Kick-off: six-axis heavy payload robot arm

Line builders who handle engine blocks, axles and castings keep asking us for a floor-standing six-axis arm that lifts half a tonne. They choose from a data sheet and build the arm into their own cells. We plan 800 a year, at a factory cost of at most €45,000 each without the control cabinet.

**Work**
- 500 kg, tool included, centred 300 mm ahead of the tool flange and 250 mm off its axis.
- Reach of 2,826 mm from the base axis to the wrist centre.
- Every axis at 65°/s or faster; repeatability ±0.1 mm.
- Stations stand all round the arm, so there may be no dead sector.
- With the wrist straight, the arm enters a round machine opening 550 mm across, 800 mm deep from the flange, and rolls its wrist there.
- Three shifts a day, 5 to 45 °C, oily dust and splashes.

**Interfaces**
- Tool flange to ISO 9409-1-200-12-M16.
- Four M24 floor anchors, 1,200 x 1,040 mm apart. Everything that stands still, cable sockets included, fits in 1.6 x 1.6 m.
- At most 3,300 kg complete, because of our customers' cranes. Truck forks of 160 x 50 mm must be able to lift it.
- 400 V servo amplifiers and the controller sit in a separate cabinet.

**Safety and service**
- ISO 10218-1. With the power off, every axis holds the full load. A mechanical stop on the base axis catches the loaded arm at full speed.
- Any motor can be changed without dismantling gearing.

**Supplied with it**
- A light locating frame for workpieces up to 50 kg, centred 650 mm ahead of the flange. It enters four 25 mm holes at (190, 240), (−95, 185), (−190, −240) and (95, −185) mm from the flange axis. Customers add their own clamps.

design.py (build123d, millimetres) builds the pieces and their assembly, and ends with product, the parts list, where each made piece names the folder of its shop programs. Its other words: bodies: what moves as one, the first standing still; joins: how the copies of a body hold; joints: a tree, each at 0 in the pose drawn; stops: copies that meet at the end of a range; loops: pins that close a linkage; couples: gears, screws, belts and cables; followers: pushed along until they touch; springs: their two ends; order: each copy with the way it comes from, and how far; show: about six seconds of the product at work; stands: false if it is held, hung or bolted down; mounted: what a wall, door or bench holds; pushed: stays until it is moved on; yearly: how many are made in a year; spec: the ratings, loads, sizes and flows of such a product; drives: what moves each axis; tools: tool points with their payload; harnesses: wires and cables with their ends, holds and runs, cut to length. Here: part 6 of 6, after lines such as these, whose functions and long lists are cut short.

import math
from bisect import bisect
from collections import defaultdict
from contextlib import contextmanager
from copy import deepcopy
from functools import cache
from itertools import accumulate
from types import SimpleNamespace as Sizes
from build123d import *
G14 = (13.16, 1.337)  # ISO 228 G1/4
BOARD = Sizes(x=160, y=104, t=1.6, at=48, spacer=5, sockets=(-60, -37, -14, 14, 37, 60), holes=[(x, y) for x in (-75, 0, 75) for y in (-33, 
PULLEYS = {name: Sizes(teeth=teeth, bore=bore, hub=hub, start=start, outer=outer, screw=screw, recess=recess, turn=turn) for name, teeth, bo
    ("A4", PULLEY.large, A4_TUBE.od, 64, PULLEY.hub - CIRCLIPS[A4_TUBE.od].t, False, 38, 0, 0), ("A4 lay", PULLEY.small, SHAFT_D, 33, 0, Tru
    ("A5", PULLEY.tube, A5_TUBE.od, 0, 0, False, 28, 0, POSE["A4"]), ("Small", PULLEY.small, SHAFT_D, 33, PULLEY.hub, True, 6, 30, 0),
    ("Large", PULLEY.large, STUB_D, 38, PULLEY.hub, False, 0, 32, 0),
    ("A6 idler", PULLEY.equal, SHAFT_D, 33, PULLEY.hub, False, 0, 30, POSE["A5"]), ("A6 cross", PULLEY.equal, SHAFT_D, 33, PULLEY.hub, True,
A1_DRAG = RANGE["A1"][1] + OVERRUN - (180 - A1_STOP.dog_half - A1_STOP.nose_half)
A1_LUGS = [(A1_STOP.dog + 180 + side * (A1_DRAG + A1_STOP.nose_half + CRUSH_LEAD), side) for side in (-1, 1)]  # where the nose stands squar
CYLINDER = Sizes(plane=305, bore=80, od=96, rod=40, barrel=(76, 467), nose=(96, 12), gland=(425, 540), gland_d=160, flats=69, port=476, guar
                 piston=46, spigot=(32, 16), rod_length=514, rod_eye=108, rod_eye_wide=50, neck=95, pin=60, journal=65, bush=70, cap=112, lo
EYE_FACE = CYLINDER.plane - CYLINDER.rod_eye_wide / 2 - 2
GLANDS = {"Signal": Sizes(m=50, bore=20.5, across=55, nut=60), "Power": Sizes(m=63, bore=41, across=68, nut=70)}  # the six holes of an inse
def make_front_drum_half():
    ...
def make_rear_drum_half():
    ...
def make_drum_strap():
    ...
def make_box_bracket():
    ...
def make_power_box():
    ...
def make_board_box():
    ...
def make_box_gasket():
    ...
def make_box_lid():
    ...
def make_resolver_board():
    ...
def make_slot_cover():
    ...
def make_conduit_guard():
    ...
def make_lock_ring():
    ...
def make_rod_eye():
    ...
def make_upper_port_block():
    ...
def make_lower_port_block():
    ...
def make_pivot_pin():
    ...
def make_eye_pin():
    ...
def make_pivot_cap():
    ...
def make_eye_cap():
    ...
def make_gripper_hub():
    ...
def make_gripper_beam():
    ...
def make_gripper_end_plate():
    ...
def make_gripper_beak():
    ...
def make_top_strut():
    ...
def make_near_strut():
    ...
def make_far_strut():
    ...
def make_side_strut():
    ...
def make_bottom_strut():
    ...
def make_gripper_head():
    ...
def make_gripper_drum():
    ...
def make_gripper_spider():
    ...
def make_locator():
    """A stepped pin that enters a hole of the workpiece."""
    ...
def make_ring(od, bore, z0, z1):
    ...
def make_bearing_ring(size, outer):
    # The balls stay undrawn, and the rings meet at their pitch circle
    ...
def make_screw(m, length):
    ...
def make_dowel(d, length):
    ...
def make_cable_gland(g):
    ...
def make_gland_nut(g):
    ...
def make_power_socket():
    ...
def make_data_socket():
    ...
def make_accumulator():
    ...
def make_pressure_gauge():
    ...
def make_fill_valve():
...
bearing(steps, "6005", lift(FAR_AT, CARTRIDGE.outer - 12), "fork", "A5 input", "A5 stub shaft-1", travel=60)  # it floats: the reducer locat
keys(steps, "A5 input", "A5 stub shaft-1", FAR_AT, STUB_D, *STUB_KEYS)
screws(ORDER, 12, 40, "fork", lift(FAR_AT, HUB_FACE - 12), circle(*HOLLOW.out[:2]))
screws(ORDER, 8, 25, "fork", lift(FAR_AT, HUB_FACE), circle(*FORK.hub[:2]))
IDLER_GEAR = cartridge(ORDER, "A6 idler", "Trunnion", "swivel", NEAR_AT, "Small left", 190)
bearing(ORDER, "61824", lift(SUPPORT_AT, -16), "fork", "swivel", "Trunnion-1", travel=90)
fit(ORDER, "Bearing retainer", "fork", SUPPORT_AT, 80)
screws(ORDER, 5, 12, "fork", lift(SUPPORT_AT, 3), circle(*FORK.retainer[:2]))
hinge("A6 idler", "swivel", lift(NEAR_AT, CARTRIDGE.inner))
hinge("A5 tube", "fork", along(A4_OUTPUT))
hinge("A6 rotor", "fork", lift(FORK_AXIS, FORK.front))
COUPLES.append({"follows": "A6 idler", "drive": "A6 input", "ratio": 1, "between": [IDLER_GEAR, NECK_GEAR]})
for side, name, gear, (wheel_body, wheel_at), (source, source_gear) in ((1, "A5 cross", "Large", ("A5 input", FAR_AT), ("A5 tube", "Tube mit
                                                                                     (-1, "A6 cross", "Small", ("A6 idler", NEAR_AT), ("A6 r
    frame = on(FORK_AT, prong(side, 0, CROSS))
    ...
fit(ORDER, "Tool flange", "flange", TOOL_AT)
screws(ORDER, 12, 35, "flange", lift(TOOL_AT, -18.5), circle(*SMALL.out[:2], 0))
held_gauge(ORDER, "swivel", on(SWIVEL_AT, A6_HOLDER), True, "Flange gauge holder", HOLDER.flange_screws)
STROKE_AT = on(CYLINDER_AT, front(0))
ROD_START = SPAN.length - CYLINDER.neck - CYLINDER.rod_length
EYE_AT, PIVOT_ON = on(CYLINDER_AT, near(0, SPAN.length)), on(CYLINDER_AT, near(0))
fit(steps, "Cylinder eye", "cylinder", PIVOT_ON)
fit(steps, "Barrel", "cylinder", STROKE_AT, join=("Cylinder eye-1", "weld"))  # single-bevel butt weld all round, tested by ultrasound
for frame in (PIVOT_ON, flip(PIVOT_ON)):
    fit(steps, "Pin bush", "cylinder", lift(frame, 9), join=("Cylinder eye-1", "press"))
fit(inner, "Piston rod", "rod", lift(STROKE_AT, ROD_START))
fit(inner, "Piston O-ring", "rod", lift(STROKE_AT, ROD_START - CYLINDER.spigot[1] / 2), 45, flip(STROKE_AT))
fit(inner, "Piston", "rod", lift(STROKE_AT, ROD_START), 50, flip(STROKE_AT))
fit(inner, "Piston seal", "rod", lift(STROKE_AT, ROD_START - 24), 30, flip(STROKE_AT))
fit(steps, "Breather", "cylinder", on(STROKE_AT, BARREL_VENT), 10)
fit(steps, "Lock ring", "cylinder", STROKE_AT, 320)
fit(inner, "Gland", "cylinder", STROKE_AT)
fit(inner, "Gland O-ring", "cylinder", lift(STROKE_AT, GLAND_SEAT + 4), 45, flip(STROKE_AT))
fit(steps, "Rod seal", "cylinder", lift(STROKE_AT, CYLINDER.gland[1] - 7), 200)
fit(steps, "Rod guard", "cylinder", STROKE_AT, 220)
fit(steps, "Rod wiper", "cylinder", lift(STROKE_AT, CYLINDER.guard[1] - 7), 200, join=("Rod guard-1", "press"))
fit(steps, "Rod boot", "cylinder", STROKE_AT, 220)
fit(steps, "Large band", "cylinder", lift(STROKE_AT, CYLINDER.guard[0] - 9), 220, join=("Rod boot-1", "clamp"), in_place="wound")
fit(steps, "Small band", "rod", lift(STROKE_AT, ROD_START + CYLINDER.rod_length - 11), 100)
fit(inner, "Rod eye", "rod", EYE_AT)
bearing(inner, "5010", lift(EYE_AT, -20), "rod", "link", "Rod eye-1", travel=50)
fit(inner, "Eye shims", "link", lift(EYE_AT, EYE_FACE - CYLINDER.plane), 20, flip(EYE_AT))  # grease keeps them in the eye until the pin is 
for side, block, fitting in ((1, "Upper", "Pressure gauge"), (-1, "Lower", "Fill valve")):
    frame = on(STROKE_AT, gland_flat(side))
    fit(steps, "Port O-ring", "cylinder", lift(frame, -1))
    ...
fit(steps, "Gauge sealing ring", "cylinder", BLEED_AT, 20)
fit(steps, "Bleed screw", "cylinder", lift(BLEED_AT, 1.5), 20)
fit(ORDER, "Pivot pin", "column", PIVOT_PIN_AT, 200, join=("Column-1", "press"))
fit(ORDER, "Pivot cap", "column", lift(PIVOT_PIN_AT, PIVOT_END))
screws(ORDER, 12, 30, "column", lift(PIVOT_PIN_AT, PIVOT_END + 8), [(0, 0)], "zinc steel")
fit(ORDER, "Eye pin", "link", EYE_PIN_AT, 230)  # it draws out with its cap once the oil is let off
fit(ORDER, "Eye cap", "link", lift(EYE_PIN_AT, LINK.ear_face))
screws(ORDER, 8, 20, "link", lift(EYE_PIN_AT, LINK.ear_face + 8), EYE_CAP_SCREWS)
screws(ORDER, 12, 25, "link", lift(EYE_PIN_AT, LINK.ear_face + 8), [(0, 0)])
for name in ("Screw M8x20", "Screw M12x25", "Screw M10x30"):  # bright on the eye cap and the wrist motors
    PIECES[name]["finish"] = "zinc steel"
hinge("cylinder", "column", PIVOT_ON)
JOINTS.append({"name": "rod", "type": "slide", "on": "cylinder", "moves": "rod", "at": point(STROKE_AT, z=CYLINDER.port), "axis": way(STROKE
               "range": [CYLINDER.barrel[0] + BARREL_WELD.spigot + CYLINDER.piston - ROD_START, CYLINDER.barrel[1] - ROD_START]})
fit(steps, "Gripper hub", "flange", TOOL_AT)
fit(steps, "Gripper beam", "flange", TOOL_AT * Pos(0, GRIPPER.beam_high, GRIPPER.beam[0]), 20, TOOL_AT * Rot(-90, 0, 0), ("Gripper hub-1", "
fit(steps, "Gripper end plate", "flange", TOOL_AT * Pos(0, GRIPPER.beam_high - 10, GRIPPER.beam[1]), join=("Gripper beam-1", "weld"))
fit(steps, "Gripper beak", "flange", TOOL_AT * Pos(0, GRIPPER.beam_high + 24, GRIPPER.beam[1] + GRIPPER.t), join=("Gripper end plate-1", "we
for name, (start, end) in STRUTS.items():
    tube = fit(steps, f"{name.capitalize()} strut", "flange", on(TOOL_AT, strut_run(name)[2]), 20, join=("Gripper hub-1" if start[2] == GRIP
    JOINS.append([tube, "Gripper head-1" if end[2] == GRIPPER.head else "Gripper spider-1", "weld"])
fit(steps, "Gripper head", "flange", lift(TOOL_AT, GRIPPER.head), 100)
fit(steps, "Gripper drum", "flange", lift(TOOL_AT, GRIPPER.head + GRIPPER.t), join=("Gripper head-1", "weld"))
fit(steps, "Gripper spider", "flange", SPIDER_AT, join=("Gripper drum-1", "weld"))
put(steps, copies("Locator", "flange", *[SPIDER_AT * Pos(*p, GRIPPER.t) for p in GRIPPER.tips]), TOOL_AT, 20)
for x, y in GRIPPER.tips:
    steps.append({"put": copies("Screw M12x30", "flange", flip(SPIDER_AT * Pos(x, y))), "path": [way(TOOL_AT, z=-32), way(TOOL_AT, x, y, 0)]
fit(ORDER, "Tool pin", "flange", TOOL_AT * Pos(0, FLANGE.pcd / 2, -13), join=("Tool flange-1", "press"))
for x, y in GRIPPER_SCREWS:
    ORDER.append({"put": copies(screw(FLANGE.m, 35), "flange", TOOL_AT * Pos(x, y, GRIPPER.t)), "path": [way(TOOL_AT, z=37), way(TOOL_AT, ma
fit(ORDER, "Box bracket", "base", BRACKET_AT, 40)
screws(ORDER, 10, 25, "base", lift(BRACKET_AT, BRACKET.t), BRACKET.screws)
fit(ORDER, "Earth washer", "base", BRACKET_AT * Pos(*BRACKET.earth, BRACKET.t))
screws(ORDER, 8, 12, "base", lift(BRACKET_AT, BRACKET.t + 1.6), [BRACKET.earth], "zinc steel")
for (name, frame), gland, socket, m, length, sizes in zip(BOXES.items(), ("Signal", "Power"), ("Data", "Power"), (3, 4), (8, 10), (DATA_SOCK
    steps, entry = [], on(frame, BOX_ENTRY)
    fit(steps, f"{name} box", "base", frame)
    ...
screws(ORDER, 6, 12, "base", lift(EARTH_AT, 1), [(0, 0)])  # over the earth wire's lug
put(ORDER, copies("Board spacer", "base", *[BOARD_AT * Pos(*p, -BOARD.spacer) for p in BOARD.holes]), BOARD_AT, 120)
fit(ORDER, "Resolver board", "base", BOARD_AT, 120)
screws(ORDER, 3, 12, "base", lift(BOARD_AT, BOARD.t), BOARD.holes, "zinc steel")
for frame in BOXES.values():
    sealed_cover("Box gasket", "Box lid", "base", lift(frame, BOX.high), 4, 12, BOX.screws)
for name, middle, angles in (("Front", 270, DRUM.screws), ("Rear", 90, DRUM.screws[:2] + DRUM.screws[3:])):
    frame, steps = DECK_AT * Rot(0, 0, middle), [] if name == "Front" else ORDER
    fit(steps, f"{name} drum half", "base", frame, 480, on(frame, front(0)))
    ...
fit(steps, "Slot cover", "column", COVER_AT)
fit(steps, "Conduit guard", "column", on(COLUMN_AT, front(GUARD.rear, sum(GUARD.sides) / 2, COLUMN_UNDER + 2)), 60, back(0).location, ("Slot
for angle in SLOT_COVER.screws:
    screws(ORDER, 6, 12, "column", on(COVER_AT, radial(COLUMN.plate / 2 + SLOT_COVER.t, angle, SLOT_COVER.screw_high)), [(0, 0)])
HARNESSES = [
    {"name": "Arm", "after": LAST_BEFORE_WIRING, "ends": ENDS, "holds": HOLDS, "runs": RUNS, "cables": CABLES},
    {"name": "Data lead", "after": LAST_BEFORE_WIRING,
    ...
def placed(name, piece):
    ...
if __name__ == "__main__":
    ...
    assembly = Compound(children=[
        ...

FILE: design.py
        *placed("Lock ring", make_lock_ring()),  # Lock ring
        *placed("Rod boot", make_rod_boot()),  # Rod boot
        *placed("Large band", make_ring(121.6, 120, 0, 9)),  # Large band
        *placed("Small band", make_ring(CYLINDER.cuff + 0.6, CYLINDER.cuff - 1, 0, 9)),  # Small band
        *placed("Rod eye", make_rod_eye()),  # Rod eye
        *placed("Bearing 5010 outer ring", make_bearing_ring("5010", True)),  # Bearing 5010 outer ring
        *placed("Bearing 5010 inner ring", make_bearing_ring("5010", False)),  # Bearing 5010 inner ring
        *placed("Port O-ring", make_o_ring(*O_RINGS["Port"])),  # Port O-ring
        *placed("Upper port block", make_upper_port_block()),  # Upper port block
        *placed("Screw M8x130", make_screw(8, 130)),  # Screw M8x130
        *placed("Sealing ring", make_ring(31, 26.3, 0, 2)),  # Sealing ring
        *placed("Accumulator", make_accumulator()),  # Accumulator
        *placed("Gauge sealing ring", make_ring(20, 14.2, 0, 1.5)),  # Gauge sealing ring
        *placed("Pressure gauge", make_pressure_gauge()),  # Pressure gauge
        *placed("Lower port block", make_lower_port_block()),  # Lower port block
        *placed("Fill valve", make_fill_valve()),  # Fill valve
        *placed("Bleed screw", make_nipple(G14[0], 13, 19, 24)),  # Bleed screw
        *placed("Pivot pin", make_pivot_pin()),  # Pivot pin
        *placed("Pivot cap", make_pivot_cap()),  # Pivot cap
        *placed("Screw M12x30", make_screw(12, 30)),  # Screw M12x30
        *placed("Eye pin", make_eye_pin()),  # Eye pin
        *placed("Eye shims", make_ring(62, 50.2, 0, CYLINDER.plane - 20 - EYE_FACE)),  # Eye shims
        *placed("Eye cap", make_eye_cap()),  # Eye cap
        *placed("Screw M12x25", make_screw(12, 25)),  # Screw M12x25
        *placed("Gripper hub", make_gripper_hub()),  # Gripper hub
        *placed("Gripper beam", make_gripper_beam()),  # Gripper beam
        *placed("Gripper end plate", make_gripper_end_plate()),  # Gripper end plate
        *placed("Gripper beak", make_gripper_beak()),  # Gripper beak
        *placed("Top strut", make_top_strut()),  # Top strut
        *placed("Near strut", make_near_strut()),  # Near strut
        *placed("Far strut", make_far_strut()),  # Far strut
        *placed("Side strut", make_side_strut()),  # Side strut
        *placed("Bottom strut", make_bottom_strut()),  # Bottom strut
        *placed("Gripper head", make_gripper_head()),  # Gripper head
        *placed("Gripper drum", make_gripper_drum()),  # Gripper drum
        *placed("Gripper spider", make_gripper_spider()),  # Gripper spider
        *placed("Locator", make_locator()),  # Locator
        *placed("Tool pin", make_dowel(12, 24)),  # Tool pin
        *placed("Screw M16x35", make_screw(16, 35)),  # Screw M16x35
        *placed("Box bracket", make_box_bracket()),  # Box bracket
        *placed("Screw M10x25", make_screw(10, 25)),  # Screw M10x25
        *placed("Earth washer", make_ring(16, 8.4, 0, 1.6)),  # Earth washer
        *placed("Screw M8x12", make_screw(8, 12)),  # Screw M8x12
        *placed("Board box", make_board_box()),  # Board box
        *placed("Signal gland", make_cable_gland(GLANDS["Signal"])),  # Signal gland
        *placed("Signal gland nut", make_gland_nut(GLANDS["Signal"])),  # Signal gland nut
        *placed("Data socket", make_data_socket()),  # Data socket
        *placed("Screw M3x8", make_screw(3, 8)),  # Screw M3x8
        *placed("Power box", make_power_box()),  # Power box
        *placed("Power gland", make_cable_gland(GLANDS["Power"])),  # Power gland
        *placed("Power gland nut", make_gland_nut(GLANDS["Power"])),  # Power gland nut
        *placed("Power socket", make_power_socket()),  # Power socket
        *placed("Screw M4x10", make_screw(4, 10)),  # Screw M4x10
        *placed("Screw M6x12", make_screw(6, 12)),  # Screw M6x12
        *placed("Board spacer", make_ring(6, 3.2, 0, BOARD.spacer)),  # Board spacer
        *placed("Resolver board", make_resolver_board()),  # Resolver board
        *placed("Screw M3x12", make_screw(3, 12)),  # Screw M3x12
        *placed("Box gasket", make_box_gasket()),  # Box gasket
        *placed("Box lid", make_box_lid()),  # Box lid
        *placed("Screw M4x12", make_screw(4, 12)),  # Screw M4x12
        *placed("Front drum half", make_front_drum_half()),  # Front drum half
        *placed("Drum strap", make_drum_strap()),  # Drum strap
        *placed("Screw M5x8", make_screw(5, 8)),  # Screw M5x8
        *placed("Rear drum half", make_rear_drum_half()),  # Rear drum half
        *placed("Slot cover", make_slot_cover()),  # Slot cover
        *placed("Conduit guard", make_conduit_guard()),  # Conduit guard
    ])

product = {
    "name": "Six-axis heavy payload arm",
    "yearly": 800,
    "pieces": PIECES,
    "bodies": BODIES,
    "joins": JOINS,
    "joints": JOINTS,
    "couples": COUPLES,
    "followers": [{"joint": "trailing stop", "between": ["Trailing stop-1", "Column-1"], "pushed": True}],
    "stops": [{"joint": "trailing stop", "at": side * A1_DRAG, "between": ["Trailing stop-1", f"Buffer cap-{k}"]} for k, (_, side) in enumerate(A1_LUGS, 1)],
    "loops": [{"between": ["rod", "link"], "at": point(EYE_AT), "axis": way(EYE_AT)}],
    "springs": [{"copy": "Rod boot-1", "from": ["cylinder", point(STROKE_AT, z=CYLINDER.guard[0] - 12)], "to": ["rod", point(STROKE_AT, z=ROD_START + CYLINDER.rod_length - 1)]}],  # the bellows stretches with the rod
    "drives": DRIVES,
    "tools": [{"on": "Tool flange-1", "at": point(TOOL_AT, z=300), "payload_kg": 500}],
    "harnesses": HARNESSES,
    "order": ORDER,
    "stands": False,
    "mounted": ["Floor plate-1"],
    "show": [{"move": {"A1": 30, "A2": 30, "A3": -55, "A4": -30, "A5": 115, "A6": 15}, "seconds": 1.5},
             {"move": {"A1": -20, "A2": -15, "A3": -85, "A4": -30, "A5": 100, "A6": 100}, "seconds": 1.2},
             {"move": {"A1": -90, "A2": -5, "A3": -90, "A4": 60, "A5": 125, "A6": 200}, "seconds": 1.3},
             {"move": {"A1": -110, "A2": 25, "A3": -60, "A4": -30, "A5": 125, "A6": 105}, "seconds": 1.2},
             {"move": {"A1": 0, "A2": 0, "A3": 0, "A4": 0, "A5": 0, "A6": 0}, "seconds": 1.6}],
    # The arm weighs 2,390 kg; floor plate, ring and gripper are an estimate of 555 kg.
    "spec": {"grams": 2945000, "volts": 400, "mates": [["Tool flange-1", "PCD 200"]], "loads": [{"in": "Barrel-1", "bar": 350}]},
}
